**Kick-off: delivery hexacopter for our remote service crews**

Our crews on islands and hill stations lose half a day whenever a spare part is missing. I want a six-rotor parcel drone that flies the part out to them. We will build it ourselves, 60 a year, and repair it in our own workshops, so wearing parts must be catalogue items.

What it has to do:

- Carry 5 kg, in cartons up to 300 × 170 × 140 mm.
- Fly for at least 12 minutes with that load.
- Stay under 25 kg at take-off, the limit of our operating class.
- Give at least 1.8 times its take-off weight in thrust, for gusts.
- Measure no more than 2.2 m across the turning blades, to suit our landing pads.
- Pack into 800 × 800 × 800 mm in the van, by one person without tools.
- Run on two of the packs we already stock: 22.2 V, 22 Ah, 192 × 76 × 65 mm, 2 kg each, 110 A continuous and 220 A peak. Crews change them by hand, without tools.

One person loads the parcel while the aircraft stands on the ground. Nobody may be near at the far end. It must let go of the parcel there by itself, in a low hover or on the ground, and fly home closed up. Loss of power must never release the parcel. The pilot is elsewhere and needs a picture of the drop point.

It works outdoors in light rain and salt air, and it lands on grass and gravel.

Aim for a build cost below 9,000 euros each, batteries included. Processes and suppliers are open.

**Design reasoning**

**From 25 kg to one rotor**

I size everything at the class limit. 25 kg weighs 245 N, so each rotor hovers at 41 N. For control, one rotor may have to pull far more than its share, and I allow it 117 N.

The packs go in series for 44.4 V. Their 220 A peak sets the total: I hold all six motors to 200 A together, which gives about 84 N each, or 504 N. The motor I choose is rated 1.2 N m and peaks at 3 N m, where its 23-inch propeller gives the 117 N. Torque follows thrust, so hover needs 3 × 41/117 = 1.05 N m, inside the rating.

A larger propeller would hover on less power. A 660 mm one with 100 mm between tips puts the rotors 760 mm from the centre, 2,180 mm over the blades, which the pad allows. Packing rules it out, as the next section shows. With 584 mm propellers the rotors stand 702 mm out, 118 mm apart at the tips.

**Arms that fold under the lift**

The arms must fold to fit 800 mm. Folding sideways fails: neighbouring fold pins are 262 mm apart and each arm reaches 440 mm from pin to rotor, so the arms would lie across each other. I fold them straight down. The pin is 536 mm above the floor, and a folded pod ends 475 mm below it, which leaves 61 mm. The 760 mm layout would leave 3 mm. A folded rotor shaft is only 96 mm above the floor and a fixed blade is 292 mm long. Upright it would hit the floor and level it would cross its neighbours, so the blades fold too.

Folding down also puts lift on the right side of the joint. One rotor at its peak makes 117 N × 0.44 m = 51 N m at the pin. That presses a flat on the arm's tongue up against the roof of the fork. With contact at the fork's nose, 46 mm out, the roof takes 1.1 kN and the 6 mm pin about 1.0 kN. A dropped arm can bend this pin, so it has to be a spare that any workshop can order, which a pin of our own turning would not be. I take a stainless clevis pin from the catalogue, 33 mm from head to clip. A threaded sleeve, M36 × 2, slides over the nose and keeps the arm from dropping. It opens in eight turns, 16 mm, against a nose 14 mm long, and nylon pellets stop it from shaking loose.

A polyurethane plug drags on the fork with about 1.5 N m. The arm's own weight makes about 4.4 N m, so the plug damps the arm but does not hold it up. Crews must lower arms by hand. An arm let go could strike a hand or damage the pin that carries it in flight, so a yellow label on each arm, just outside its sleeve, tells them to support the arm before they open the sleeve. With the plug's drag that takes (4.4 - 1.5) N m / 0.44 m = 6.6 N at the pod.

The arm is a 30 × 1.5 mm tube in 6061. At the tongue's mouth it sees 117 N × 342 mm = 40 N m, or 44 MPa. Carbon tubes and plates would save about 1 kg. The price aim argues against it, so the frame is aluminium, unless the mass limit turns out to need that kilogram.

**Motors we can repair**

A bought stator and magnet ring go onto our own turned base and bell, with two standard 6900 bearings. Lift runs from the bell into the shaft's head, then through a retainer and the lower bearing, and on through the spacer and the upper bearing's outer ring to a lip in the base. The preload washer carries none of it. Each controller is bonded to its pod's aluminium cover, in the downwash.

**The hub and what stands under it**

Two 2 mm plates, 46 mm apart, hold six turned arm roots by eight M4 screws each. About the middle of a root, the peak is 117 N × 555 mm = 65 N m. Over 48 mm between the plates' mid-planes that is 1.35 kN in the plane of each plate. On four M4 screws in 2 mm sheet that is 42 MPa of bearing stress, which 6061 carries well with a yield of about 275 MPa. The plates are laser cut. Two dowels per root, in drilled holes, set the arm's direction.

For legs I take a 3 g landing on one skid: 368 N a leg, 163 mm outside the socket's mouth, so 60 N m. In 18 × 1.5 mm tube that is 203 MPa. 6061 would have little left, so the legs are 7075, which yields at about 500 MPa. They run up through the lower plate, and printed PA12 sockets bolted between both plates hold them.

The two shells are vacuum-formed ASA. Sixty sets a year won't repay injection tools of this size. Brackets, sockets and saddles are printed in PA12 for the same reason.

**Holding and dropping the parcel**

The packs lie side by side under the hub and slide out to the rear, held by two hook-and-loop straps. The parcel box hangs below them on two rails. It is white polypropylene sheet, bent hot and riveted. A rear door, 196 × 168 mm clear, lets the crew load with the floor shut.

The floor has to open on the ground as well. A single flap across the box would be over 200 mm long on a hinge 162 mm up, so it would hit the ground. Two flaps reach 107 mm each and leave 55 mm. Open, they stand 226 mm apart, while guides keep the parcel within 203 mm, so it finds no ledge.

A catch could let the flaps fall but not close them again. Instead a servo drives each flap both ways by a crank, a link and a rocker. Shut, the crank stands 6° past dead centre against a stop. Suppose all 50 N of parcel sits at one flap's free edge: 5.4 N m at the hinge, 225 N in the link. The link passes 2 mm from the servo's axis, so the load presses the crank onto its stop with 0.45 N m. Unlocking takes the same, against a servo rated 0.7 N m and 2 N m at its peak. An empty flap needs about 0.1 N m to lift.

A sensor in the roof reports that the parcel has left. The camera hangs on a boom ahead of the box, clear of the flaps, and looks down.

**Wiring**

A 150 A fuse joins the packs. A heavy-copper board between the plates feeds the six arms. Each arm's power pair and signal lead cross above the fold pin in a 13 mm groove, with slack in the root for folding. The hub plug passes through the root, so an arm comes off whole. The servos have their own 6 V converter on the box.

**Building and servicing**

Roots, battery sockets, leg sockets, board and pack cradle go on the lower plate. The finished arms are pinned and plugged in, then the upper plate closes the hub. Belly, legs, box and canopy follow, and the propellers and packs come last. The battery plugs are the isolator.

**Check against the brief**

- Cartons: met. The doorway is 196 × 168 mm for 170 × 140 mm, and 342 mm is free between the sills for 300 mm.
- 5 kg: to be tested. The latch holds it by calculation; floor and rails need a load test.
- Flight time: 22 Ah × 0.8 / 65 A = 16 minutes. The 65 A, within the packs' 110 A continuous, is an estimate, to be tested.
- Take-off mass: my first estimate is 17 kg empty, 22 kg loaded. With the frame in aluminium I expect 19 and 24 kg. The second is only 4% under 25 kg, so the limit isn't shown yet: I have to add up the parts' masses before release, and the first aircraft is to be weighed.
- Thrust: 504 N against 24 kg is 2.1 times, for 5 s at a time, from ratings; to be tested.
- Span: met, 1,988 mm of 2,200 mm.
- Packed size: met, about 700 × 670 × 690 mm against 800 mm each way, without tools.
- Pack change by hand: met. Straps and plugs need no tools, and the packs, 153 mm wide together, slide out through a 170 mm opening.
- Parcel held without power: met at rest by the dead centre; gusts to be tested.
- Release and closing: to be tested. After a drop on the ground, a carton over about 50 mm high keeps the flaps open until the aircraft has risen.
- Pilot's picture: camera and modem are fitted; coverage to be tested.
- Catalogue wearing parts: met for bearings, bushes, fold pins, blades, servos and skid caps; missed for lock sleeves and the arm tongues whose threads wear with them, which we turn ourselves. For these I know no catalogue part, so I ask the buyer: may our workshops turn them as spares?
- Rain and salt: to be tested. The seam is sealed and the canopy's vents have membranes, but the canopy has gaps around the arms, the belly is open around the packs and the motors are vented. The power board needs a sealing coat and the blackened steel blade bolts a rust-proof one; neither is in the model yet.
- Landing: legs calculated; sockets and tees to be tested.
- Cost: not costed; the parts list has to be priced before release. The aluminium frame, formed shells and untooled nylon parts serve it.

The habit to guard against is letting an arm fall. I estimate a 110 N m blow at the fork's end, which would dent the stop's edge by about 0.1 mm and put 110 N m / 15 mm = 7.3 kN on the fold pin. That is seven times the pin's load in flight and may bend it, so after a drop the pin must be replaced before the next flight. A label can't prevent the drop, so this hazard stays open: the brake must be changed to drag with more than the arm's 4.4 N m, so that a released arm stays up.

design.py (build123d, millimetres) builds the pieces and their assembly, and ends with product, the parts list, where each made piece names the folder of its shop programs. Its other words: bodies: what moves as one, the first standing still; joins: how the copies of a body hold; joints: a tree, each at 0 in the pose drawn; stops: copies that meet at the end of a range; loops: pins that close a linkage; cables: drawn only; order: each copy with the way it comes from, and how far; show: about six seconds of the product at work; carries: the load of its use; yearly: how many are made in a year; spec: the ratings, loads, sizes and flows of such a product; drives: what moves each axis; tools: tool points with their payload; balances: it walks, flies, swims or balances. Part 1 of 3:

FILE: design.py
"""Delivery hexacopter: six folding arms, direct-drive rotors, and a parcel box with a loading door and a driven floor. The nose is +x."""
import functools
import math

from build123d import *


def sin(degrees):
    return math.sin(math.radians(degrees))


def cos(degrees):
    return math.cos(math.radians(degrees))


def tan(degrees):
    return math.tan(math.radians(degrees))


def polar(radius, count, start=0):
    return [(radius * cos(start + 360 * k / count), radius * sin(start + 360 * k / count)) for k in range(count)]


def four(x, y):
    return [(x, y), (-x, y), (-x, -y), (x, -y)]


PITCH = {3: 0.5, 4: 0.7, 5: 0.8}  # ISO 261 coarse threads
CLEAR = {3: 3.4, 4: 4.5}  # ISO 273 medium holes
CLOSE_M3 = 3.2  # ISO 273 fine hole
LEAD_IN = 0.5
TAPPING_PILOT = 2.3
RIVET_HOLE = 3.1
WASHER_T = 0.8  # ISO 7089 M4

# Airframe; heights on the hub count from the plane of the arms
MOTOR_RADIUS = 702
ARM_HEIGHT = 540
AZIMUTHS = [30 + 60 * k for k in range(6)]
PLATE_GAP, PLATE_T, PLATE_APOTHEM = 46, 2, 177
DECK = PLATE_GAP / 2 + PLATE_T
WINDOW_START, WINDOW_NECK, LONG_WINDOW, SHORT_WINDOW = 62, 20, 122, 102  # the short ones leave the hanger screws their seats
CENTRE_HOLE = 60
LEAD_RADIUS, GROMMET_HOLE = 76, 10

# Arm fold; x counts outward from the pin
FOLD_RADIUS, PIN_DROP, PIN_D = 262, 4, 6
ROOT_D, ROOT_BORE, ROOT_START, ROOT_BORE_END, ROOT_WAY = 38, 33, -144, -22, 21
SADDLE_D, SADDLE_W, SADDLE_XS, SADDLE_SCREW_Y, SADDLE_TAP = 58, 10, (-139, -91), 12.5, 9
DOWEL_D, DOWEL_L, DOWEL_HOLE = 4, 8, 4.1  # two aim each root on the lower plate
COLLAR_START, NOSE_START, NOSE_END, NOSE_PLAY = 28, 32, 46, 0.3
FORK_W, FORK_ROOF, FORK_CORNER, CHEEK_Y, CHEEK_FLAT = 22, 12, 5.5, 16.5, 14
TONGUE_D, TONGUE_W, TONGUE_WAY, TONGUE_WAY_END, TONGUE_STEP = 30, 21.8, 16, 13, 22
TONGUE_RAMP, CABLE_GROOVE_W, CABLE_GROOVE_R = 25, 13, 4.5  # the walls beside the groove bear a folded arm's blow on its stop
FORK_END = PIN_DROP - TONGUE_D / 2
EYE_R, BUSH_D, BUSH_L = 6, 8, 10
BRAKE_X, BRAKE_D = 8.5, 6  # a polyurethane plug that the fork's cheeks squeeze at each end: about 1.5 N m of drag
BRAKE_TUBE, BRAKE_L = (3.2, 6.35), 22.4  # bore, outside, cut length; it grows to 23.8 in its hole, and bulges into its own bore
LOCK_D, LOCK_PITCH, LOCK_TURNS, THREAD_START, THREAD_END = 36, 2, 8, 48, 88  # M36 x 2
TONGUE_END, TONGUE_END_D = 98, 33
PELLET_X, PELLET_D = 70, 4  # nylon plugs that the sleeve's thread bites into over its whole travel
SLEEVE_D, SLEEVE_L, SKIRT_D, SKIRT_L = 42, 42, 37, 18
CROSS_BOLT_X = NOSE_START + SLEEVE_L + LOCK_PITCH * LOCK_TURNS + 5.5 / 2  # its head stops the open sleeve
ARM_D, ARM_WALL, ARM_GRIP, BOND = 30, 1.5, 45, 0.1
LABEL_L, LABEL_T = 60, 0.2

# Motor pod; x counts outward from the rotor's axis
POD_D, POD_TOP, POD_BOTTOM, POD_ROOF, POD_WALL, POD_CORNER = 70, 18, -15, 5, 2.5, 6.5
SOCKET_D, SOCKET_BORE, SOCKET_FLOOR, POD_WAY = 36, ARM_D + 0.1, -53, 20
SOCKET_MOUTH = SOCKET_FLOOR - ARM_GRIP
POD_BAY_W, POD_BAY_END = 33, SOCKET_FLOOR + 4
EAR_L, EAR_Y, EAR_T, EAR_SCREWS = 24, 30, 12, [(SOCKET_MOUTH + x, 25) for x in (6, 18)]
SLIT_W, SAW_D, SAW_END = 1.5, 50, (SOCKET_FLOOR - 10, 38)  # the slit runs the whole depth of the bore
POD_BOLT_X, SPOT_FACE = SOCKET_MOUTH + 9, (8, 1)
COVER_T, COVER_SCREWS, COVER_TAP = 1.5, polar(30.5, 4, 45), 8
LAMP_AT, LAMP_HOLE = (0, -26), 6
TUBE_START = FOLD_RADIUS + TONGUE_END - ARM_GRIP
TUBE_L = MOTOR_RADIUS + SOCKET_FLOOR - TUBE_START
TUBE_HOLES = (FOLD_RADIUS + CROSS_BOLT_X - TUBE_START, MOTOR_RADIUS + POD_BOLT_X - TUBE_START)
CONTROLLER, CONTROLLER_X = (72, 31, 17), -9
MR60, PHASE_PORT, FEED_PORT = (12, 20, 8), (12, 0), (2, -12)  # the sockets on the controller's back

# Motor; z counts from the top of the pod
MOTOR_D, BASE_D, BASE_T = 70, 68, 4
SPIGOT_D, SPIGOT_H, MOTOR_SCREWS = 26, 2, polar(17.5, 4, 45)
SPIGOT_RECESS = SPIGOT_H + 0.2  # the motor seats on its flange alone
BOSS_D, STATOR_Z, TOWER_D, LIP_D, LIP_T = 42, 8, 28, 19, 1.5
STATOR_D, STACK, TEETH, MAGNETS, AIR_GAP, MAGNET_T = 62, 15, 24, 28, 0.4, 2
RING_BORE = STATOR_D + 2 * (AIR_GAP + MAGNET_T)
PHASE_RADIUS, PHASE_SLOT = 25.5, (16, 7)
SHAFT_D, BEARING_D, BEARING_W = 10, 22, 6  # bearing 6900
SEAT_TOP = STATOR_Z + STACK
SPACER_D, SPACER_L = BEARING_D - 0.1, SEAT_TOP + SPIGOT_H - 2 * BEARING_W
BELL_UNDER, RING_TOP, BELL_RIM, BELL_TOP, BELL_BOSS_D = 27, 29.5, 30.5, 33, 13.5
BELL_VENTS, BELL_VENT_D = polar(23, 8, 22.5), 12
PILOT_D, PILOT_H, WAVE_T, SHAFT_TAP = 13, 3, 0.5, 11
SHAFT_END, RETAINER_D, RETAINER_T = -SPIGOT_H, 13, 2  # lift goes from the retainer straight into the lower inner ring
BELL_BOSS_Z = SEAT_TOP + WAVE_T  # the wave washer lies under the boss and pushes the way that lift does

# Propeller; z counts from the top of the bell
PROP_D, PROP_HEADING, PIVOT_RADIUS = 584, -30, 22
COLUMN_D, YOKE_Z, YOKE_T, YOKE_W, CAP_T = 24, 9, 5.5, 19, 3
BLADE_T, BLADE_W, NYLON_T = 6, 19, 1
PIVOT_HOLE, SHOULDER_L, SHOULDER_THREAD = 6, 16, 9.5  # ISO 7379; a blade pulls 2.1 kN at 6,000 rpm, 58 MPa on the ground shoulder
HUB_H = YOKE_Z + YOKE_T + BLADE_T + 2 * NYLON_T
BLADE_Z = YOKE_Z + YOKE_T + NYLON_T + BLADE_T / 2
PROP_SCREWS = polar(9, 4, 45)
BLADE_SWING = 180 - math.degrees(math.asin((COLUMN_D + BLADE_W) / 2 / PIVOT_RADIUS))
BLADE_ROWS = [(8, 16, 0, 4.6), (22, 22, 8, 5.4), (42, 39, 19, 5.6), (68, 52, 21, 5.2), (104, 55, 16, 4.6), (150, 49, 12, 3.8),
              (198, 39, 9, 3), (240, 28, 8, 2.2), (260, 19, 7, 1.7), (PROP_D / 2 - PIVOT_RADIUS, 9, 7, 1.2)]  # station, chord, pitch angle, thickness

# Shells: a drafted band, then arcs of (radius, sweep), stretched along x
SHELL_L, SHELL_W, SHELL_DRAFT = 456, 400, 5
SEAM_Z, GASKET_T = -20, 1.5
CANOPY_WALL, CANOPY_BAND, CANOPY_ARCS = 1.5, 20, ((75, 60), (325, 25))
BELLY_WALL, BELLY_ARCS, BELLY_POST_L = 1.7, ((18, 45), (65, 40)), 25


def stretch(inset):
    return (SHELL_L - 2 * inset) / (SHELL_W - 2 * inset)


def rise(arcs):
    slope, height = SHELL_DRAFT, 0
    for radius, sweep in arcs:
        height += radius * (sin(slope + sweep) - sin(slope))
        slope += sweep
    return height


CANOPY_H = CANOPY_BAND + rise(CANOPY_ARCS)
BELLY_RIM = SEAM_Z - GASKET_T
BELLY_H = BELLY_RIM + DECK + BELLY_POST_L + BELLY_WALL
BELLY_BAND = BELLY_H - rise(BELLY_ARCS)
NOTCH_W = 40
VENT_ENDS, VENT_W = ((-108, 125), (-42, 153)), 8
MEMBRANE_W, MEMBRANE_T = 20, 0.5
POST_D, POST_H, POST_HOLE = 24, 54, 12.5
SEAL_T, SQUEEZE = 2, 0.4
PEDESTAL_X, PEDESTAL_D, PEDESTAL_HOLE, PEDESTAL_H, PUCK_D, PUCK_H = 158, 50, 52, 87, 42, 10
PEDESTAL_SCREWS, PEDESTAL_SEAL_BORE, PEDESTAL_SEAL_D = [(0, -11), (0, 11)], 48.5, 64
TAIL_LAMP_Z, TAIL_LAMP_HOLE = 15, 19
BRACKET_ANGLES, BRACKET_Z, BRACKET_REACH, BRACKET_SCREW_Y = (66, 114, 246, 294), 12, 33, 6
BELLY_POSTS = four(45, 128)
BAY_FRONT, BAY_Y, BAY_RIM, LEG_NOTCH_W, LEG_NOTCH_Y = 114, 85, 196, 30, 161
INLET_X, INLET_YS, INLET_W = -76, (170, 180), 10
WHIPS, WHIP_LENGTHS, WHIP_HOLE = [(46, -166), (-46, -166)], (255, 150), 16
RANGER_AT, RANGER, RANGER_SCREW_X = (0, 147), (35, 19, 21), 12
BUTTON_ANGLE, BUTTON_Z, BUTTON_HOLE = 172, 12, 7.1  # on the tail, beside the lamp

# Electrics on the hub
BOARD_APOTHEM, BOARD_CORNER, BOARD_T, BOARD_POST_L, BOARD_POSTS = 72, 12, 2, 6, polar(50, 4, 45)
BOARD_TOP = BOARD_POST_L + BOARD_T - PLATE_GAP / 2
MAIN_PADS, AUX_PADS, SENSE_PAD = [(-62, 14), (-62, -14)], [(62, 15), (62, -15), (62, 0)], (-35, 60)
TERMINAL_PINS, TERMINAL_HOLE = [(2.54 * i, 2.54 * j) for i in range(-2, 3) for j in range(-2, 3)], 1.5  # press-fit power terminal
XT60, XT60_PINS = (16, 16, 8), [(BOARD_APOTHEM - 15, y) for y in (-3.6, 3.6)]
FUSE_AT, FUSE_HOLDER, FUSE_SCREWS = (-100, 0), (28, 68, 22), [(0, -28), (0, 28)]
INLETS, INLET_BODY, INLET_SCREW_X = [(-148, 24), (-148, -24)], (30, 14), 19.5  # battery sockets
INLET_H, POLE_PITCH, TAIL_Z = 18, 14, 13
PLUG_GRIP = 0.02
CONVERTERS, CONVERTER, UNIT_SCREW_X = [(143, 15), (143, -15)], (50, 26, 16), 13
MODEM_AT, MODEM = (0, -147), (64, 34, 16)
RECEIVER_AT, RECEIVER = (0, 147), (50, 32, 13)
RADIO_AT, RADIO = (-150, 0), (40, 32, 13)
TRAY, TRAY_DAMPERS, DAMPER_H, DAMPER_HOLE = (112, 76, 1.5), four(47, 30), 10, 6
AUTOPILOT, AUTOPILOT_SCREWS = (94, 44, 17), four(36, 16)

# Landing gear
SKID_L, SKID_Y, SKID_Z, LEG_X, SPLAY = 520, 310, 14, 85, 20
LEG_D, LEG_WALL, CLAMP_D, CLAMP_BORE, CLAMP_SLIT = 18, 1.5, 25, 18.3, 3  # the slit is still open when the clamp grips
CAP_L, CAP_END, CAP_BORE = 36, 5, 17.5
LEG_RUN = (ARM_HEIGHT - DECK - SKID_Z) / cos(SPLAY)
LEG_TOP_Y = SKID_Y - LEG_RUN * sin(SPLAY)
LEG_START, LEG_L = 11, 564  # the leg runs on through the lower plate, so that both plates take its moment
LEG_SOCKET_L, LEG_SOCKET_D, PINCH_AT = 56, 29, (-14, -47)
LEG_FLANGE, LEG_FLANGE_Y, LEG_BOLTS = (54, 39, 8), -7.5, [(x, y - 6) for x, y in four(21, 12)]
LEG_PILOT, LEG_PILOT_Y, LEG_PILOT_PLAY = (43, 31), -3.5, 0.4
TEE_L, TEE_H, LUG_T = 36, 46, 12
LUG_X, LUG_ZS = 15.5, (17, 32)  # the lower pair of screws pinches the skid, the upper pair the leg
TEE_SCREWS = [(side * LUG_X, z) for z in LUG_ZS for side in (-1, 1)]
TEE_LIFT = 1  # its barrel is thinnest under the skid, so that the loaded aircraft stands on the rubber caps

# Packs and cradle
PACK, PACK_Y, PACK_Z = (192, 76, 65), 38.5, -100
SHELF_T, SHELF_LIP, PAD_T, STRAP_X, STRAP_W, STRAP_T = 1.5, 16, 3, 45, 25, 1.5
HANGER_X, HANGER_T, HANGER_IN, HANGER_OUT, HANGER_EYE_Y = 85, 8, 82, 94, 66
HANGER_SCREW_Y = (HANGER_IN + HANGER_OUT) / 2
RAIL_D, RAIL_HOLE, RAIL_L, RAIL_Y, RAIL_Z = 12, 12.2, 216, 50, -140
SADDLE_T, BOX_BOLT_Y, SADDLE_FOOT = 16, 72, 8
BOX_SADDLE_X = HANGER_X + (HANGER_T + SADDLE_T) / 2 + 0.3
ROOF_BAR = (20, 10, 1.5, 224)  # width, legs, wall, length

# Parcel box; z counts from its lower edge
BOX_L, BOX_W, BOX_H, BOX_Z, BOX_T = 350, 240, 236, 151, 2
BOX_LAP, LAP_RIVET_X, LAP_RIVET_ZS, LAP_START = 22, 13, (40, 128, 216), 28
SILL_T, SILL_H, SILL_RIVETS = 2, 20, [(y, 13) for y in (-90, -30, 30, 90)]
SILL_FOOT, SILL_RIB, SILL_RIB_Y = 47, 14, 82
HINGE_Y, HINGE_Z, HINGE_BAR, HINGE_D, HINGE_PLAY = 108, 11, 10, 10, 0.1  # a square bar with turned ends
HINGE_BUSH_D, HINGE_FLANGE, HINGE_FLOAT = 12, (15, 1), 0.5
FLAP_L, FLAP_T, FLAP_LIP, FLAP_GAP, FLAP_RIVETS = 338, 1.5, 11, 1, [(x, 0) for x in range(-155, 156, 62)]
FLOOR_Z = HINGE_Z - HINGE_BAR / 2
GUIDE_L, GUIDE_REACH, GUIDE_ZS = 300, 18.5, (20, 62, 76)  # 203 between the guides, 226 between the open flaps
LEAD_HOLE, ROOF_LEAD, REAR_LEAD, END_LEAD = 6, (136, 107), (0, 212), (107, 27)
SERVO_LEAD = 3.5  # three cores in a jacket, since it runs through the parcel's room
TIE_H, SERVO_TIE_ZS, ROOF_TIES, CAMERA_TIES = 13, (70, 170), [(60, 92), (-120, 92)], [(158, -33), (158, -49)]
SERVO_SUPPLY_AT = (136, 60)
SENSOR, SENSOR_SCREWS, SENSOR_EYE = (32, 16, 10), [(-11, 0), (11, 0)], 9  # looks down through the roof
PARCEL = (300, 160, 50)  # cartons up to 330 x 190 x 160 go through the door

# Loading door in the rear wall; x counts outward from the wall, y toward the lock
DOORWAY, DOOR_Z, DOOR_T, DOOR_LAP = (196, 168, 10), 114, 3, 5  # width, height, corner
KNUCKLE_Y, KNUCKLE_D, KNUCKLES, LEAF = -102, 6, 7, (1.5, 13, 140)
CATCH_Y, CATCH_HOLE, CATCH_DEPTH, CAM_REACH, CAM_T, SPINDLE = 78, 12.2, 3.5, 29, 1.5, 5

# Floor latch; x counts outward from the end wall. Each servo swings one flap by a crank, a link and a rocker on the hinge rod.
# Shut, the crank lies past dead centre against the latch body, so that the parcel's weight holds the floor locked without power.
LATCH_X, LATCH_Y, LATCH_BOTTOM, LATCH_WING = (25, 34), (-36, 46), -33, 11
LATCH_SCREWS = [(x, y) for x in (30, 41) for y in (LATCH_Y[0] + LATCH_WING / 2, LATCH_Y[1] - LATCH_WING / 2)]
SERVO_Y, SERVO_Z, SERVO_FACE, SERVO = 14, -16, 27, (40, 37, 20)  # standard servo, 25-tooth spline
SERVO_SCREWS = [(SERVO_Y - 10 + y, SERVO_Z + z) for y, z in four(24, 5)]
CRANK, CRANK_SWING, PAST_CENTRE, HORN_W = 24, 180, 6, 7
ROCKER, ROCKER_ANGLE, ROCKER_X, ROCKER_T, ROCKER_RADII, ROCKER_PIN = 34, -45, 5, 8, (9, 5.5), (3, 16)
BALL_D, BALL_FOOT, BALL_TOP = 7, 5, 2.5
LINK_X = ROCKER_X + ROCKER_T / 2 + BALL_FOOT
HORN_X = LINK_X + BALL_FOOT
ROCKER_TIP = (ROCKER * cos(ROCKER_ANGLE), ROCKER * sin(ROCKER_ANGLE))
ROCKER_BALL = Vector(LINK_X, ROCKER_TIP[0] - HINGE_Y, ROCKER_TIP[1] + HINGE_Z)
CRANK_SHUT = math.degrees(math.atan2(SERVO_Z - ROCKER_BALL.Z, SERVO_Y - ROCKER_BALL.Y)) + PAST_CENTRE
CRANK_BALL = Vector(LINK_X, SERVO_Y + CRANK * cos(CRANK_SHUT), SERVO_Z + CRANK * sin(CRANK_SHUT))
LINK_L = (CRANK_BALL - ROCKER_BALL).length

# Camera; the bracket counts from the front edge of the roof
BOOM_W, BOOM_T, BOOM_PATH = 48, 3, [(-55, 0), (8, 0), (30, 22), (119, 22), (119, 0)]
BOOM_BOLTS = [(-LAP_RIVET_X, -14), (-LAP_RIVET_X, 14), (-46, 0)]
CAMERA_X, CAMERA_DAMPERS, CAMERA, LENS_D, LENS_L = 91, four(14, 16), (42, 38, 70), 30, 19

UP = (Align.CENTER, Align.CENTER, Align.MIN)
DOWN = (Align.CENTER, Align.CENTER, Align.MAX)
CUT = Mode.SUBTRACT


# ---------------------------------------------------------------- features

def outline(points, plane=Plane.XY, corner=0):
    with BuildSketch(plane) as sketch:
        with BuildLine():
            Polyline(*points, close=True)
        make_face()
        if corner:
            fillet(sketch.vertices(), corner)
    return sketch.sketch


def block(x, y, z, mode=Mode.ADD):
    with Locations((sum(x) / 2, sum(y) / 2, sum(z) / 2)):
        Box(x[1] - x[0], y[1] - y[0], z[1] - z[0], mode=mode)


def facing(at, way):
    return Plane(origin=at, z_dir=way).location


def drilled(d, depth):
    Cylinder(d / 2, depth, align=DOWN, mode=CUT)


def tapped(d, depth):
    drilled(d, depth)
    drilled(d - PITCH[d], depth + 3 * PITCH[d])


def bent(path, t, plane):
    """Section of a sheet that lies to the left of path, with inside radii of one thickness."""
    points = [Vector(p) for p in path]
    ways = [(b - a).normalized() for a, b in zip(points, points[1:])]
    lefts = [Vector(-w.Y, w.X) for w in ways]
    far = [p + (a + b) * (t / (1 + a.dot(b))) for p, a, b in zip(points, lefts[:1] + lefts, lefts + lefts[-1:])]
    with BuildSketch(plane) as sketch:
        with BuildLine():
            Polyline(*points, *far[::-1], close=True)
        make_face()
        for k in range(1, len(points) - 1):
            inner, outer = (far[k], points[k]) if ways[k - 1].cross(ways[k]).Z > 0 else (points[k], far[k])
            fillet(sketch.vertices().sort_by_distance(inner)[0], t)
            fillet(sketch.vertices().sort_by_distance(outer)[0], 2 * t)
    return sketch.sketch


def ring(bore, outside, length):
    with BuildPart() as part:
        with BuildSketch():
            Circle(outside / 2)
            Circle(bore / 2, mode=CUT)
        extrude(amount=length)
    return part.part


def on_plan(places, points):
    """Where points of each place fall on the hub's plan."""
    return [tuple((place * Pos(*point)).position)[:2] for place in places for point in points]


def on_canopy(angle, height):
    """A place on the inside of the canopy's band, with z square to the wall and x down it."""
    radius = SHELL_W / 2 - CANOPY_WALL / cos(SHELL_DRAFT) - height * tan(SHELL_DRAFT)
    normal = Vector(cos(angle) / stretch(CANOPY_WALL), sin(angle), tan(SHELL_DRAFT)).normalized()
    return Plane((stretch(CANOPY_WALL) * radius * cos(angle), radius * sin(angle), height), Vector(0, 0, 1).cross(normal).cross(normal), normal)


SPOKES = [Rot(0, 0, azimuth) for azimuth in AZIMUTHS]
LEG_SEATS = [Pos(x, y) * Rot(0, 0, 0 if y > 0 else 180) for x, y in four(LEG_X, LEG_TOP_Y)]
CANOPY_PADS = [on_canopy(angle, BRACKET_Z) for angle in BRACKET_ANGLES]
BRACKET_SEATS = [Pos(pad.origin) * Rot(0, 0, math.degrees(math.atan2(pad.z_dir.Y, pad.z_dir.X))) for pad in CANOPY_PADS]
BRACKET_PAD = Rot(0, 90 - SHELL_DRAFT, 0)
BRACKET_SCREWS = [(-BRACKET_REACH, -BRACKET_SCREW_Y), (-BRACKET_REACH, BRACKET_SCREW_Y)]
TAIL_LAMP_SEAT, BUTTON_SEAT = on_canopy(180, TAIL_LAMP_Z).location, on_canopy(BUTTON_ANGLE, BUTTON_Z).location
INLET_SEATS = [Pos(x, y) * Rot(0, 0, 90) for x, y in INLETS]  # both have their plus pole to the left
ROOT_SCREWS = [(x, y) for x in SADDLE_XS for y in (-SADDLE_SCREW_Y, SADDLE_SCREW_Y)]
ROOT_HOLES = on_plan([spoke * Pos(FOLD_RADIUS, 0) for spoke in SPOKES], ROOT_SCREWS)
DOWEL_HOLES = on_plan([spoke * Pos(FOLD_RADIUS, 0) for spoke in SPOKES], [(x, 0) for x in SADDLE_XS])
LEG_HOLES = on_plan(LEG_SEATS, LEG_BOLTS)
BRACKET_HOLES = on_plan(BRACKET_SEATS, BRACKET_SCREWS)
PEDESTAL_HOLES = on_plan([Pos(PEDESTAL_X, 0)], PEDESTAL_SCREWS)
HANGER_HOLES = four(HANGER_X, HANGER_SCREW_Y)


def pairs(centres, half):
    return [(x + side * half, y) for x, y in centres for side in (-1, 1)]


INLET_HOLES, CONVERTER_HOLES = on_plan(INLET_SEATS, pairs([(0, 0)], INLET_SCREW_X)), pairs(CONVERTERS, UNIT_SCREW_X)
FUSE_HOLES = on_plan([Pos(*FUSE_AT)], FUSE_SCREWS)
RANGER_HOLES, UNIT_HOLES = pairs([RANGER_AT], RANGER_SCREW_X), pairs([MODEM_AT, RECEIVER_AT, RADIO_AT], UNIT_SCREW_X)


# ---------------------------------------------------------------- hub and shells

def window(reach):
    half = WINDOW_NECK / 2 + (reach - WINDOW_START) * tan(30)
    return outline([(WINDOW_START, -WINDOW_NECK / 2), (reach, -half), (reach, half), (WINDOW_START, WINDOW_NECK / 2)], corner=8)


def plate_blank():
    windows = [window(LONG_WINDOW)] + [Rot(0, 0, angle) * window(SHORT_WINDOW) for angle in (60, 120, 240, 300)]
    with BuildSketch() as sketch:
        RegularPolygon(PLATE_APOTHEM, 12, major_radius=False, rotation=15)
        fillet(sketch.vertices(), 20)
        Circle(CENTRE_HOLE / 2, mode=CUT)
        add(windows, mode=CUT)
    return sketch.sketch


def lower_plate_blank():
    with BuildPart() as part:
        extrude(plate_blank(), PLATE_T)
        with Locations(*ROOT_HOLES, *LEG_HOLES, *HANGER_HOLES):
            Hole(CLEAR[4] / 2)
        with Locations(*BOARD_POSTS, *BELLY_POSTS, *INLET_HOLES, *CONVERTER_HOLES, *FUSE_HOLES, *RANGER_HOLES):
            Hole(CLEAR[3] / 2)
        with Locations(*WHIPS):
            Hole(6.5 / 2)
        with BuildSketch():
            with Locations(*INLET_SEATS):
                RectangleRounded(INLET_BODY[0] + 0.6, INLET_BODY[1] + 0.6, 2)
            with Locations(*[seat * Pos(0, LEG_PILOT_Y) for seat in LEG_SEATS]):
                SlotOverall(LEG_PILOT[0] + LEG_PILOT_PLAY, LEG_PILOT[1] + LEG_PILOT_PLAY, rotation=90)
        extrude(amount=PLATE_T, mode=CUT)
    return part.part


def make_lower_plate():
    with BuildPart() as part:
        add(lower_plate_blank())
        with Locations(*DOWEL_HOLES):
            Hole(DOWEL_HOLE / 2)
    return part.part


def make_upper_plate():
    with BuildPart() as part:
        extrude(plate_blank(), PLATE_T)
        extrude(Rot(0, 0, 180) * window(LONG_WINDOW), PLATE_T, mode=CUT)  # over the main fuse
        with Locations(*ROOT_HOLES, *LEG_HOLES):
            Hole(CLEAR[4] / 2)
        with Locations(*BRACKET_HOLES, *PEDESTAL_HOLES, *UNIT_HOLES):
            Hole(CLEAR[3] / 2)
        with Locations(*TRAY_DAMPERS):
            Hole(DAMPER_HOLE / 2)
        with PolarLocations(LEAD_RADIUS, 6, AZIMUTHS[0]):
            Hole(GROMMET_HOLE / 2)
    return part.part


def make_avionics_tray():
    with BuildPart() as part:
        with BuildSketch():
            RectangleRounded(TRAY[0], TRAY[1], 8)
            RectangleRounded(52, 30, 6, mode=CUT)
        extrude(amount=TRAY[2])
        with Locations(*TRAY_DAMPERS):
            Hole(DAMPER_HOLE / 2)
        with Locations(*AUTOPILOT_SCREWS):
            Hole(CLEAR[3] / 2)
    return part.part


def make_power_board():
    with BuildPart() as part:
        with BuildSketch() as sketch:
            RegularPolygon(BOARD_APOTHEM, 6, major_radius=False)
            fillet(sketch.vertices(), BOARD_CORNER)
        extrude(amount=BOARD_T)
        with Locations(*BOARD_POSTS):
            Hole(CLOSE_M3 / 2)
        with Locations(*MAIN_PADS), Locations(*TERMINAL_PINS):
            Hole(TERMINAL_HOLE / 2)
        with Locations(*on_plan(SPOKES, XT60_PINS)):
            Hole(2.7 / 2)
    return part.part


@functools.cache
def dome(band, arcs, inset=0, skirt=0):
    """The solid under a shell's skin, or under a skin that lies inset within it and runs skirt past the rim."""
    rim = SHELL_W / 2 + skirt * tan(SHELL_DRAFT) - inset / cos(SHELL_DRAFT)
    knee = (SHELL_W / 2 - band * tan(SHELL_DRAFT) - inset * cos(SHELL_DRAFT), band - inset * sin(SHELL_DRAFT))
    with BuildPart() as part:
        with BuildSketch(Plane.XZ):
            with BuildLine():
                edge = Line((rim, -skirt), knee)
                for radius, sweep in arcs:
                    edge = JernArc(edge @ 1, edge % 1, radius - inset, sweep)
                Polyline(edge @ 1, (0, (edge @ 1).Y), (0, -skirt), (rim, -skirt))
            make_face()
        revolve(axis=Axis.Z)
        scale(by=(stretch(inset), 1, 1), about=(0, 0, 0))
    return part.part


def canopy_vents(sides=(-1, 1), width=VENT_W):
    with BuildSketch() as sketch:
        for side in sides:
            a, b = (Vector(x, side * y) for x, y in VENT_ENDS)
            SlotCenterPoint((a + b) / 2, b, width)
    return sketch.sketch


def make_canopy():
    with BuildPart() as part:
        add(dome(CANOPY_BAND, CANOPY_ARCS))
        add(dome(CANOPY_BAND, CANOPY_ARCS, CANOPY_WALL, 1), mode=CUT)
        with BuildSketch(*[Plane.YZ.rotated((0, 0, azimuth)) for azimuth in AZIMUTHS]):
            SlotCenterToCenter(-2 * SEAM_Z, NOTCH_W, rotation=90)
        extrude(amount=SHELL_L, mode=CUT)
        extrude(canopy_vents(), CANOPY_H, mode=CUT)
        with Locations((PEDESTAL_X, 0, CANOPY_H)):
            drilled(PEDESTAL_HOLE, CANOPY_H)
        with Locations((0, 0, CANOPY_H)):
            Hole(POST_HOLE / 2, 5)
        with Locations(*[seat * BRACKET_PAD for seat in BRACKET_SEATS]):
            Hole(CLEAR[4] / 2, 5)
        with Locations(TAIL_LAMP_SEAT):
            Hole(TAIL_LAMP_HOLE / 2, 5)
        with Locations(BUTTON_SEAT):
            Hole(BUTTON_HOLE / 2, 5)
    return part.part


def belly_openings():
    """The bay that the packs slide out of, with notches for the legs; two air inlets; the rangefinder's window."""
    corner = -stretch(0) * math.sqrt(BAY_RIM ** 2 - BAY_Y ** 2)
    with BuildSketch() as sketch:
        with BuildLine():
            Polyline((corner, -BAY_Y), (BAY_FRONT, -BAY_Y), (BAY_FRONT, BAY_Y), (corner, BAY_Y))
            ThreePointArc((corner, BAY_Y), (-stretch(0) * BAY_RIM, 0), (corner, -BAY_Y))
        make_face()
        with Locations((-LEG_X, 0), (LEG_X, 0)):
            SlotOverall(2 * LEG_NOTCH_Y, LEG_NOTCH_W, rotation=90)
        fillet(sketch.vertices().filter_by(lambda v: abs(abs(v.Y) - BAY_Y) < 0.01), 5)
        for side in (-1, 1):
            SlotCenterPoint((INLET_X, side * sum(INLET_YS) / 2), (INLET_X, side * INLET_YS[1]), INLET_W)
        with Locations(RANGER_AT):
            RectangleRounded(RANGER[0] + 2, RANGER[1] + 2, 5)
    return sketch.sketch


def make_belly():
    with BuildPart() as part:
        add(dome(BELLY_BAND, BELLY_ARCS), rotation=(180, 0, 0))
        add(dome(BELLY_BAND, BELLY_ARCS, BELLY_WALL, 1), rotation=(180, 0, 0), mode=CUT)
        extrude(belly_openings(), BELLY_H + 1, dir=(0, 0, -1), mode=CUT)
        with Locations(*BELLY_POSTS):
            drilled(CLEAR[3], BELLY_H + 1)
        with Locations(*WHIPS):
            drilled(WHIP_HOLE, BELLY_H + 1)
    return part.part


def make_canopy_bracket():
    """Hangs under the upper plate; its origin is where its screw meets the canopy's inside."""
    top, back = PLATE_GAP / 2 - SEAM_Z - BRACKET_Z, -BRACKET_REACH - 5
    with BuildPart() as part:
        extrude(outline([(back, top), (back, top - 12), (-14, -6), (-4, -6), (-4, 5), (back + 12, top)], Plane.XZ), 3, both=True)
        block((back, back + 10), (-BRACKET_SCREW_Y - 4, BRACKET_SCREW_Y + 4), (top - 11, top))
        with Locations(BRACKET_PAD * Pos(0, 0, -0.1)):
            Cylinder(5, 13, align=DOWN)
            drilled(5, 10)
        with Locations(*[(x, y, top) for x, y in BRACKET_SCREWS]):
            drilled(TAPPING_PILOT, 9)
    return part.part


def make_pedestal():
    foot, waist, wall, floor = 17, 30, 1.6, 10
    skin = [(foot, 0), (PEDESTAL_D / 2, waist), (PEDESTAL_D / 2, 2 * waist), (PUCK_D / 2, PEDESTAL_H)]
    room = [(12, PEDESTAL_H), (12, PEDESTAL_H - 2), (PUCK_D / 2 - wall, PEDESTAL_H - 2), (PEDESTAL_D / 2 - wall, 2 * waist),
            (PEDESTAL_D / 2 - wall, waist), (foot, floor), (5, floor), (5, 0)]
    with BuildPart() as part:
        revolve(outline(skin + room, Plane.XZ), Axis.Z)
        with Locations(*PEDESTAL_SCREWS):
            Hole(TAPPING_PILOT / 2, floor)
        with Locations(facing((-PEDESTAL_D / 2, 0, 20), (-1, 0, 0))):
            drilled(12, 12)
    return part.part


# ---------------------------------------------------------------- arm

NOSE_R = (SKIRT_D - NOSE_PLAY) / 2  # the sleeve passes the nose freely and tightens on the collar's face
ROOT_NOSE = [(NOSE_END, NOSE_R - LEAD_IN), (NOSE_END - LEAD_IN, NOSE_R), (NOSE_START, NOSE_R), (NOSE_START, SLEEVE_D / 2)]


def fork_slot():
    """Its mouth flares, to lead the tongue and its brake plug in."""
    half = [(FORK_END, FORK_W / 2), (NOSE_END - 3, FORK_W / 2), (NOSE_END + 6, FORK_W / 2 + 3), (NOSE_END + 16, FORK_W / 2 + 3)]
    with BuildSketch() as sketch:
        add(outline([(x, -y) for x, y in half] + half[::-1]))
        fillet(sketch.vertices().filter_by(lambda v: not 0 < v.X < NOSE_END), FORK_CORNER)
    return sketch.sketch


def cheek_flats():
    with BuildSketch() as sketch:
        with Locations((0, CHEEK_Y + 8), (0, -CHEEK_Y - 8)):
            RectangleRounded(CHEEK_FLAT + 2 * FORK_CORNER, 16, FORK_CORNER)
    return sketch.sketch


def make_arm_root():
    inner, outer = SADDLE_XS
    neck = [(COLLAR_START, SLEEVE_D / 2), (COLLAR_START, ROOT_D / 2), (outer + SADDLE_W / 2, ROOT_D / 2)]
    saddles = [(outer + SADDLE_W / 2, SADDLE_D / 2), (outer - SADDLE_W / 2, SADDLE_D / 2), (outer - SADDLE_W / 2, ROOT_D / 2),
               (inner + SADDLE_W / 2, ROOT_D / 2), (inner + SADDLE_W / 2, SADDLE_D / 2), (ROOT_START, SADDLE_D / 2)]
    way = [(ROOT_START, ROOT_BORE / 2), (ROOT_BORE_END, ROOT_BORE / 2), (ROOT_BORE_END, ROOT_WAY / 2), (NOSE_END, ROOT_WAY / 2)]
    with BuildPart() as part:
        revolve(outline(ROOT_NOSE + neck + saddles + way), Axis.X)
        Box(-4 * ROOT_START, 2 * SADDLE_D, PLATE_GAP, mode=Mode.INTERSECT)
        extrude(Pos(0, 0, FORK_ROOF) * fork_slot(), -SLEEVE_D, mode=CUT)
        extrude(cheek_flats(), ROOT_D, both=True, mode=CUT)
        with Locations(facing((0, 0, -PIN_DROP), (0, 1, 0))):
            Hole(PIN_D / 2)
        with Locations(*[facing((x, y, side * PLATE_GAP / 2), (0, 0, side)) for x, y in ROOT_SCREWS for side in (-1, 1)]):
            drilled(4, SADDLE_TAP)
            drilled(4 - PITCH[4], PLATE_GAP / 2)
        with Locations(*[facing((x, 0, -PLATE_GAP / 2), (0, 0, -1)) for x in SADDLE_XS]):
            drilled(DOWEL_D, PLATE_GAP / 2)
    return part.part


TONGUE_THREAD = [(TONGUE_END, TONGUE_END_D / 2), (THREAD_END, TONGUE_END_D / 2), (THREAD_END - 1.5, LOCK_D / 2), (THREAD_START + 1.5, LOCK_D / 2)]
TONGUE_SOCKET = [(TONGUE_END, (ARM_D + BOND) / 2 + LEAD_IN), (TONGUE_END - LEAD_IN, (ARM_D + BOND) / 2), (TONGUE_END - ARM_GRIP, (ARM_D + BOND) / 2)]


def tongue_side():
    """The eye lies low, so that the cables pass over it; the flat behind the ramp bears on the fork's roof."""
    chin = (-EYE_R * sin(35), -PIN_DROP - EYE_R * cos(35))
    brow = (-EYE_R * sin(TONGUE_RAMP), EYE_R * cos(TONGUE_RAMP) - PIN_DROP)
    low = -LOCK_D / 2 - 2
    with BuildSketch() as sketch:
        with BuildLine():
            ThreePointArc(brow, (-EYE_R, -PIN_DROP), chin)
            Polyline(chin, (chin[0] + (chin[1] - low) / tan(35), low), (TONGUE_END, low), (TONGUE_END, -low),
                     (brow[0] - (brow[1] + low) / tan(TONGUE_RAMP), -low), brow)
        make_face()
    return sketch.sketch


def cable_groove():
    """Seen along the arm; it leads the cables from the top of the eye into the tongue's bore."""
    with BuildSketch(Plane.YZ) as sketch, Locations((0, EYE_R - PIN_DROP)):
        RectangleRounded(CABLE_GROOVE_W, TONGUE_D, CABLE_GROOVE_R, align=(Align.CENTER, Align.MIN))
    return sketch.sketch


def make_arm_tongue():
    shank = [(THREAD_START, LOCK_D / 2 - 1.5), (THREAD_START, TONGUE_D / 2), (-EYE_R - 1, TONGUE_D / 2), (-EYE_R - 1, 0)]
    way = [(TONGUE_WAY_END, 0), (TONGUE_WAY_END, TONGUE_WAY / 2), (TONGUE_END - ARM_GRIP, TONGUE_WAY / 2)]
    with BuildPart() as part:
        revolve(outline(TONGUE_THREAD + shank + way + TONGUE_SOCKET[::-1]), Axis.X)
        extrude(Plane.XZ * tongue_side(), LOCK_D, both=True, mode=Mode.INTERSECT)
        extrude(cable_groove(), TONGUE_STEP, both=True, mode=CUT)
        block((-LOCK_D, THREAD_START), (-LOCK_D, LOCK_D), (FORK_ROOF, LOCK_D), CUT)
        for flank in ((TONGUE_W / 2, LOCK_D), (-LOCK_D, -TONGUE_W / 2)):
            block((-LOCK_D, THREAD_START), flank, (-LOCK_D, LOCK_D), CUT)
        with Locations(facing((0, 0, -PIN_DROP), (0, 1, 0))):
            Hole(BUSH_D / 2)
        with Locations(facing((BRAKE_X, 0, -PIN_DROP), (0, 1, 0))):
            Hole(BRAKE_D / 2)
        with Locations(facing((PELLET_X, 0, 0), (0, 1, 0))):
            Hole(PELLET_D / 2)
        with Locations(facing((CROSS_BOLT_X, 0, 0), (0, 1, 0))):
            Hole(CLOSE_M3 / 2)
    return part.part


SLEEVE_SKIRT = [(0, SKIRT_D / 2 + LEAD_IN), (LEAD_IN, SKIRT_D / 2), (SKIRT_L, SKIRT_D / 2)]


def make_lock_sleeve():
    thread = [(SKIRT_L, LOCK_D / 2), (SLEEVE_L, LOCK_D / 2)]
    with BuildPart() as part:
        revolve(outline(SLEEVE_SKIRT + thread + [(SLEEVE_L, SLEEVE_D / 2), (0, SLEEVE_D / 2)]), Axis.X)
        chamfer(part.edges().filter_by(GeomType.CIRCLE).group_by(SortBy.RADIUS)[-1], LEAD_IN)
    return part.part


PIN_HEAD, PIN_SHANK, PIN_GROOVE = (10, 2), (PIN_D - 0.04, 2 * CHEEK_Y + 3), (5, 0.8, 2 * CHEEK_Y + 0.1)  # groove for DIN 6799 size 5


def fold_pin():
    """A catalogue clevis pin, grooved for an E-clip."""
    with BuildPart() as part:
        Cylinder(PIN_SHANK[0] / 2, PIN_SHANK[1], align=UP)
        chamfer(part.edges().sort_by(Axis.Z)[-1], LEAD_IN)
        Cylinder(PIN_HEAD[0] / 2, PIN_HEAD[1], align=DOWN)
        groove = ring(PIN_GROOVE[0], PIN_HEAD[0], PIN_GROOVE[1])
        with Locations((0, 0, PIN_GROOVE[2])):
            add(groove, mode=CUT)
    return part.part


def make_arm_tube():
    with BuildPart() as part:
        with BuildSketch(Plane.YZ):
            Circle(ARM_D / 2)
            Circle(ARM_D / 2 - ARM_WALL, mode=CUT)
        extrude(amount=TUBE_L)
        with Locations(facing((TUBE_HOLES[0], 0, 0), (0, 1, 0)), Pos(TUBE_HOLES[1], 0, 0)):
            Hole(CLOSE_M3 / 2)
    return part.part


def pod_plan():
    with BuildSketch() as sketch:
        Circle(POD_D / 2)
        Rectangle(-SOCKET_MOUTH, SOCKET_D + 1, align=(Align.MAX, Align.CENTER))
        with Locations((SOCKET_MOUTH, 0)):
            Rectangle(EAR_L, EAR_Y, align=Align.MIN)
        fillet(sketch.vertices().filter_by(lambda v: SOCKET_MOUTH + 1 < v.X < 0 and abs(v.Y) < EAR_Y - 1), POD_CORNER)
        fillet(sketch.vertices().filter_by(lambda v: abs(v.Y - EAR_Y) < 0.01), 3)
    return sketch.sketch


def pod_end():
    """The socket and its ear, seen along the arm."""
    with BuildSketch() as sketch:
        Circle(SOCKET_D / 2)
        Rectangle(EAR_Y + 1, EAR_T, align=(Align.MIN, Align.CENTER))
        fillet(sketch.vertices().filter_by(lambda v: 0 < v.X < SOCKET_D / 2), POD_CORNER)
    return sketch.sketch


def pod_room():
    """The controller lies along the arm and reaches into the neck; the slack of the leads lies in the two side bays."""
    with BuildSketch() as sketch:
        Rectangle(POD_D, POD_BAY_W)
        Rectangle(POD_BAY_W, POD_D)
        Circle(POD_D / 2 - POD_WALL, mode=Mode.INTERSECT)
        Rectangle(-POD_BAY_END, POD_BAY_W, align=(Align.MAX, Align.CENTER))
        fillet(sketch.vertices().filter_by(lambda v: abs(v.Y) > 1), POD_CORNER)
    return sketch.sketch


def phase_slots():
    with BuildSketch() as sketch:
        with PolarLocations(PHASE_RADIUS, 4):
            SlotOverall(*PHASE_SLOT, rotation=90)
    return sketch.sketch.faces().sort_by(Axis.X)


def make_motor_pod():
    with BuildPart() as part:
        extrude(Plane.YZ.offset(SOCKET_MOUTH) * pod_end(), ARM_GRIP)
        block((SOCKET_FLOOR, POD_D), (-POD_D, POD_D), (POD_BOTTOM, POD_TOP))
        extrude(pod_plan(), POD_D, both=True, mode=Mode.INTERSECT)
        extrude(Pos(0, 0, POD_TOP - POD_ROOF) * pod_room(), -POD_D, mode=CUT)
        extrude(phase_slots()[0], POD_TOP, mode=CUT)
        with Locations((0, 0, POD_TOP)):
            CounterBoreHole(LIP_D / 2, SPIGOT_D / 2, SPIGOT_RECESS)
        with Locations(*MOTOR_SCREWS):
            Hole(CLEAR[4] / 2)
        with Locations(*[facing((x, y, POD_BOTTOM), (0, 0, -1)) for x, y in COVER_SCREWS]):
            tapped(3, COVER_TAP)
        with Locations(facing((SOCKET_MOUTH, 0, 0), (-1, 0, 0))):
            drilled(SOCKET_BORE, ARM_GRIP)
            drilled(POD_WAY, ARM_GRIP + 14)
            Cone(SOCKET_BORE / 2, SOCKET_BORE / 2 + LEAD_IN, LEAD_IN, align=DOWN, mode=CUT)
        with BuildSketch():
            SlotCenterPoint((SOCKET_MOUTH, SAW_END[1]), SAW_END, SAW_D)
        extrude(amount=SLIT_W / 2, both=True, mode=CUT)
        with Locations(*[(x, y, EAR_T / 2) for x, y in EAR_SCREWS]):
            drilled(CLEAR[4], EAR_T / 2)
            drilled(4, EAR_T)
        with Locations((POD_BOLT_X, 0, SOCKET_D / 2)):
            Hole(CLOSE_M3 / 2)
            drilled(*SPOT_FACE)
    return part.part


def make_pod_cover():
    with BuildPart() as part:
        extrude(pod_plan(), COVER_T)
        split(bisect_by=Plane.YZ.offset(SOCKET_FLOOR + 0.5))
        with Locations(*COVER_SCREWS):
            Hole(CLEAR[3] / 2)
        with Locations(LAMP_AT):
            Hole(LAMP_HOLE / 2)
    return part.part


# ---------------------------------------------------------------- motor and propeller; turned profiles are (z, radius)

def about_z(profile):
    return outline([(radius, z) for z, radius in profile], Plane.XZ)


TOWER_TOP, TOWER_R, SPIGOT_R = SEAT_TOP + LIP_T, TOWER_D / 2 - 0.02, SPIGOT_D / 2 - 0.025
BASE_ABOVE = [(TOWER_TOP, TOWER_R - LEAD_IN), (TOWER_TOP - LEAD_IN, TOWER_R), (STATOR_Z, TOWER_R), (STATOR_Z, BOSS_D / 2), (BASE_T, BOSS_D / 2), (BASE_T, BASE_D / 2)]
BASE_BELOW = [(-SPIGOT_H, SPIGOT_R - LEAD_IN), (LEAD_IN - SPIGOT_H, SPIGOT_R), (0, SPIGOT_R), (0, BASE_D / 2)]
BASE_SEAT = [(-SPIGOT_H, BEARING_D / 2 + 0.3), (0.3 - SPIGOT_H, BEARING_D / 2), (SEAT_TOP, BEARING_D / 2), (SEAT_TOP, LIP_D / 2)]


def make_motor_base():
    with BuildPart() as part:
        revolve(about_z(BASE_ABOVE + BASE_BELOW[::-1] + BASE_SEAT + [(TOWER_TOP, LIP_D / 2)]), Axis.Z)
        extrude(phase_slots(), BASE_T, mode=CUT)
        with Locations(*MOTOR_SCREWS):
            Hole(4 / 2)
    return part.part


def make_bearing_spacer():
    return ring(LIP_D, SPACER_D, SPACER_L)


BELL_R = RING_BORE / 2 - 0.02
BELL_BELOW = [(BELL_BOSS_Z, BELL_BOSS_D / 2), (BELL_UNDER, BELL_BOSS_D / 2), (BELL_UNDER, BELL_R - 0.3), (BELL_UNDER + 0.3, BELL_R), (RING_TOP, BELL_R), (RING_TOP, MOTOR_D / 2)]
BELL_ABOVE = [(BELL_TOP, COLUMN_D / 2 + 2), (BELL_RIM, MOTOR_D / 2)]


def make_motor_bell():
    with BuildPart() as part:
        revolve(about_z(BELL_BELOW + BELL_ABOVE[::-1] + [(BELL_TOP, SHAFT_D / 2), (BELL_BOSS_Z, SHAFT_D / 2)]), Axis.Z)
        with Locations(*[(x, y, BELL_TOP) for x, y in BELL_VENTS]):
            Hole(BELL_VENT_D / 2)
        with Locations(*[(x, y, BELL_TOP) for x, y in PROP_SCREWS]):
            Hole(3 / 2)
    return part.part


JOURNAL_R, PRESS_R, PILOT_R = SHAFT_D / 2, SHAFT_D / 2 + 0.01, PILOT_D / 2 - 0.025  # the press only centres the bell; the head takes the thrust
SHAFT_SKIN = [(SHAFT_END, JOURNAL_R - 0.3), (SHAFT_END + 0.3, JOURNAL_R), (SEAT_TOP, JOURNAL_R), (SEAT_TOP + 1, PRESS_R), (BELL_TOP, PRESS_R), (BELL_TOP, PILOT_R)]
SHAFT_HEAD = [(BELL_TOP + PILOT_H, PILOT_R - LEAD_IN), (BELL_TOP + PILOT_H - LEAD_IN, PILOT_R)]


def make_motor_shaft():
    with BuildPart() as part:
        revolve(about_z(SHAFT_SKIN + SHAFT_HEAD[::-1] + [(BELL_TOP + PILOT_H, 0), (SHAFT_END, 0)]), Axis.Z)
        with Locations(facing((0, 0, SHAFT_END), (0, 0, -1))):
            tapped(5, SHAFT_TAP)
    return part.part


PIVOTS = [(PIVOT_RADIUS, 0), (-PIVOT_RADIUS, 0)]


def yoke_plan():
    with BuildSketch() as sketch:
        SlotCenterToCenter(2 * PIVOT_RADIUS, YOKE_W)
        Circle(COLUMN_D / 2 + 1)
        fillet(sketch.vertices().filter_by(lambda v: abs(v.X) < COLUMN_D / 2), POD_CORNER)
    return sketch.sketch


def make_propeller_hub():
    with BuildPart() as part:
        Cylinder(COLUMN_D / 2, HUB_H, align=UP)
        extrude(Pos(0, 0, YOKE_Z) * yoke_plan(), YOKE_T)
        Hole(PILOT_D / 2)
        with Locations(*PROP_SCREWS):
            Hole(CLOSE_M3 / 2)
        with Locations(*PIVOTS):
            Hole(PIVOT_HOLE / 2)
    return part.part


def make_propeller_cap():
    with BuildPart() as part:
        extrude(yoke_plan(), CAP_T)
        with Locations(*PROP_SCREWS):
            Hole(CLOSE_M3 / 2)
        with Locations(*PIVOTS):
            Hole(PIVOT_HOLE / 2)
    return part.part


# ---------------------------------------------------------------- landing gear and cradle

def make_leg():
    return ring(LEG_D - 2 * LEG_WALL, LEG_D, LEG_L)


def make_skid():
    return ring(LEG_D - 2 * LEG_WALL, LEG_D, SKID_L)


def make_leg_socket():
    """Stands between the plates, its neck down through the lower one. Its origin is where the leg's axis leaves that plate; the leg leans toward +y."""
    along, top = Rot(SPLAY, 0, 0), PLATE_T + PLATE_GAP
    mouth = along * Pos(0, 0, -LEG_SOCKET_L)
    pinch = along * Pos(0, *PINCH_AT) * Rot(0, 90, 0)
    with BuildPart() as part:
        with Locations(mouth):
            Cone(CLAMP_D / 2, LEG_SOCKET_D / 2, LEG_SOCKET_L, align=UP)
        with Locations(along):
            Cylinder(LEG_SOCKET_D / 2, 2 * PLATE_GAP, align=UP)
        split(bisect_by=Plane.XY.offset(top), keep=Keep.BOTTOM)
        with BuildSketch(Plane.XY.offset(PLATE_T), Plane.XY.offset(top - LEG_FLANGE[2])), Locations((0, LEG_FLANGE_Y)):
            RectangleRounded(*LEG_FLANGE[:2], 6)
        extrude(amount=LEG_FLANGE[2])
        with BuildSketch(), Locations((0, LEG_PILOT_Y)):
            SlotOverall(*LEG_PILOT, rotation=90)
        extrude(amount=PLATE_T)
        with Locations(*[(x, y, top) for x, y in LEG_BOLTS]):
            Cylinder(5, PLATE_GAP, align=DOWN)
            drilled(CLEAR[4], PLATE_GAP)
        with Locations(pinch):
            Cylinder(5.5, LEG_D)
            Hole(CLEAR[4] / 2, LEG_D)
        with Locations(mouth):
            Cylinder(CLAMP_BORE / 2, LEG_SOCKET_L - (LEG_RUN - LEG_START - LEG_L), align=UP, mode=CUT)
            Cone(CLAMP_BORE / 2 + LEAD_IN, CLAMP_BORE / 2, LEAD_IN, align=UP, mode=CUT)
            Box(CLAMP_SLIT, CLAMP_D, 34, align=(Align.CENTER, Align.MAX, Align.MIN), mode=CUT)
    return part.part

def make_skid_tee():
    """Springs open to slide along the skid, which it wraps without play; four screws draw its halves shut on skid and leg."""
    with BuildPart() as part:
        with Locations((0, 0, TEE_LIFT)):
            Cylinder(CLAMP_D / 2, TEE_L, rotation=(0, 90, 0))
        Cylinder(CLAMP_D / 2 - 0.5, TEE_H, align=UP)
        with BuildSketch(Plane.XZ), Locations(*[(0, z) for z in LUG_ZS]):
            SlotCenterToCenter(2 * LUG_X, 10)
        extrude(amount=LUG_T / 2, both=True)
        Cylinder(LEG_D / 2, TEE_L, rotation=(0, 90, 0), mode=CUT)
        with Locations(*[facing((side * TEE_L / 2, 0, 0), (side, 0, 0)) for side in (-1, 1)]):
            Cone(LEG_D / 2, LEG_D / 2 + LEAD_IN, LEAD_IN, align=DOWN, mode=CUT)
        with Locations((0, 0, TEE_H)):
            drilled(CLAMP_BORE, TEE_H - LEG_START)
            Cone(CLAMP_BORE / 2, CLAMP_BORE / 2 + LEAD_IN, LEAD_IN, align=DOWN, mode=CUT)
        Box(2 * TEE_L, CLAMP_SLIT, TEE_H, align=UP, mode=CUT)
        with Locations(*[facing((x, 0, z), (0, 1, 0)) for x, z in TEE_SCREWS]):
            Hole(CLEAR[3] / 2)
    return part.part


SHELF_Z = PACK_Z - PAD_T - SHELF_T
HANGER_TAPS = [((0, side * HANGER_SCREW_Y, -DECK), 12) for side in (-1, 1)] + [((0, 0, SHELF_Z), 8)]


def hanger_blank():
    half = [(HANGER_EYE_Y, RAIL_Z - 12), (HANGER_EYE_Y, RAIL_Z + 8), (HANGER_OUT, SHELF_Z - 14), (HANGER_OUT, -DECK), (HANGER_IN, -DECK), (HANGER_IN, SHELF_Z)]
    with BuildPart() as part:
        with BuildSketch(Plane.YZ) as sketch:
            add(outline(half + [(-y, z) for y, z in half[::-1]]))
            fillet(sketch.vertices().filter_by(lambda v: v.Y < SHELF_Z - 1), 4)
            fillet(sketch.vertices().filter_by(lambda v: abs(v.Y - SHELF_Z) < 0.01), 2)
            with Locations((-RAIL_Y, RAIL_Z), (RAIL_Y, RAIL_Z)):
                Circle(RAIL_HOLE / 2, mode=CUT)
            with Locations((-22, RAIL_Z + 14), (22, RAIL_Z + 14)):
                RectangleRounded(32, 30, 6, mode=CUT)
        extrude(amount=HANGER_T / 2, both=True)
    return part.part


def make_hanger():
    with BuildPart() as part:
        add(hanger_blank())
        for at, depth in HANGER_TAPS:
            with Locations(at):
                tapped(4, depth)
        with Locations(*[facing((0, side * HANGER_EYE_Y, RAIL_Z), (0, side, 0)) for side in (-1, 1)]):
            drilled(4, HANGER_EYE_Y - RAIL_Y)
    return part.part


def shelf_windows():
    with BuildSketch() as sketch:
        with Locations((0, -PACK_Y), (0, PACK_Y)):
            RectangleRounded(140, 48, 10)
    return sketch.sketch


def make_pack_shelf():
    front = PACK[0] / 2 + 2 * SHELF_T
    with BuildPart() as part:
        extrude(bent([(-front, 0), (front, 0), (front, SHELF_LIP)], SHELF_T, Plane.XZ), PACK_Y + PACK[1] / 2, both=True)
        extrude(shelf_windows(), SHELF_T, mode=CUT)
        with Locations((-HANGER_X, 0), (HANGER_X, 0)):
            Hole(CLEAR[4] / 2)
    return part.part


def make_pack_pad():
    with BuildPart() as part:
        Box(PACK[0] - 2, 2 * PACK_Y + PACK[1], PAD_T, align=UP)
        extrude(shelf_windows(), PAD_T, mode=CUT)
        with Locations((-HANGER_X, 0), (HANGER_X, 0)):
            Hole(9 / 2)
    return part.part


def make_rail():
    return ring(RAIL_D - 2 * LEG_WALL, RAIL_D, RAIL_L)


def make_box_saddle():
    eye = ARM_HEIGHT + RAIL_Z - BOX_Z - BOX_H
    with BuildPart() as part:
        with BuildSketch(Plane.YZ) as sketch:
            Rectangle(2 * BOX_BOLT_Y + 16, SADDLE_FOOT, align=(Align.CENTER, Align.MIN))
            with Locations((-RAIL_Y, 0), (RAIL_Y, 0)):
                Rectangle(2 * RAIL_D, eye + RAIL_D, align=(Align.CENTER, Align.MIN))
            fillet(sketch.vertices().group_by(Axis.Y)[-1], 10)
            fillet(sketch.vertices().group_by(Axis.Y)[1], 3)
            with Locations((-RAIL_Y, eye), (RAIL_Y, eye)):
                Circle(RAIL_HOLE / 2, mode=CUT)
        extrude(amount=SADDLE_T / 2, both=True)
        with Locations((0, -BOX_BOLT_Y), (0, BOX_BOLT_Y)):
            Hole(CLEAR[4] / 2)
    return part.part


# ---------------------------------------------------------------- parcel box

LAP_RIVETS = [(end * (BOX_L / 2 - LAP_RIVET_X), z) for end in (-1, 1) for z in LAP_RIVET_ZS]


def make_box_wrap():
    y = BOX_W / 2
    with BuildPart() as part:
        extrude(bent([(y, 0), (y, BOX_H), (-y, BOX_H), (-y, 0)], BOX_T, Plane.YZ), BOX_L / 2, both=True)
        with Locations(*[facing((x, 0, z), (0, 1, 0)) for x, z in LAP_RIVETS]):
            Hole(RIVET_HOLE / 2)
        with Locations(*four(BOX_SADDLE_X, BOX_BOLT_Y), *[(BOX_L / 2 + x, y) for x, y in BOOM_BOLTS], *[(-BOX_L / 2 - x, y) for x, y in BOOM_BOLTS[:2]]):
            Hole(CLEAR[4] / 2)
        with Locations(*pairs([SERVO_SUPPLY_AT], UNIT_SCREW_X), *SENSOR_SCREWS):
            Hole(CLEAR[3] / 2)
        with Locations(ROOF_LEAD):
            Hole(LEAD_HOLE / 2)
        Hole(SENSOR_EYE / 2)
    return part.part


def make_box_end():
    """Its outer face is x = 0; three laps turn in under the wrap."""
    y, top, bend = BOX_W / 2 - BOX_T, BOX_H - BOX_T, 2 * BOX_T
    with BuildPart() as part:
        extrude(bent([(-BOX_LAP, -y), (0, -y), (0, y), (-BOX_LAP, y)], BOX_T, Plane.XY.offset(LAP_START)), top - bend - LAP_START, dir=(0, 0, 1))
        extrude(bent([(0, SILL_T), (0, top), (-BOX_LAP, top)], BOX_T, Plane.XZ), y - bend, both=True)
        block((-BOX_T, 0), (0.5 - y, y - 0.5), (SILL_T, LAP_START - BOX_T))
        with Locations(*[facing((-LAP_RIVET_X, 0, z), (0, 1, 0)) for z in LAP_RIVET_ZS]):
            Hole(RIVET_HOLE / 2)
        with Locations(*BOOM_BOLTS[:2]):
            Hole(CLEAR[4] / 2)
        with BuildSketch(Plane.YZ):
            with Locations(*SILL_RIVETS):
                Circle(RIVET_HOLE / 2)
            with Locations((-HINGE_Y, HINGE_Z), (HINGE_Y, HINGE_Z)):
                Circle(HINGE_BUSH_D / 2 + 0.2)
            with Locations(END_LEAD):
                Circle(LEAD_HOLE / 2)
        extrude(amount=-BOX_T, mode=CUT)
    return part.part


def make_door_frame():
    """The rear wall: a box end with the doorway in it."""
    with BuildPart() as part:
        add(make_box_end())
        with BuildSketch(Plane.YZ):
            with Locations((0, DOOR_Z)):
                RectangleRounded(*DOORWAY)
            with Locations(REAR_LEAD):
                Circle(LEAD_HOLE / 2)
        extrude(amount=-BOX_T, mode=CUT)
    return part.part


def make_door():
    """Lies on the frame and laps over it, except along its hinge."""
    width, height, corner = DOORWAY
    heel = KNUCKLE_Y + KNUCKLE_D / 2 + 0.5
    with BuildPart() as part:
        with BuildSketch(Plane.YZ):
            with Locations((heel, DOOR_Z)):
                RectangleRounded(width / 2 + DOOR_LAP - heel, height + 2 * DOOR_LAP, corner + DOOR_LAP, align=(Align.MIN, Align.CENTER))
            with Locations((CATCH_Y, DOOR_Z)):
                Circle(CATCH_HOLE / 2, mode=CUT)
        extrude(amount=DOOR_T)
    return part.part


def make_parcel_guide():
    """Roofs the hinge rod, so that no parcel finds a ledge, and stiffens the wall's lower edge."""
    wall, (low, knee, top) = BOX_W / 2 - BOX_T, GUIDE_ZS
    with BuildPart() as part:
        extrude(bent([(wall - BOX_T, top), (wall - BOX_T, knee), (wall - GUIDE_REACH, low), (wall, low)], BOX_T, Plane.YZ), GUIDE_L / 2, both=True)
    return part.part
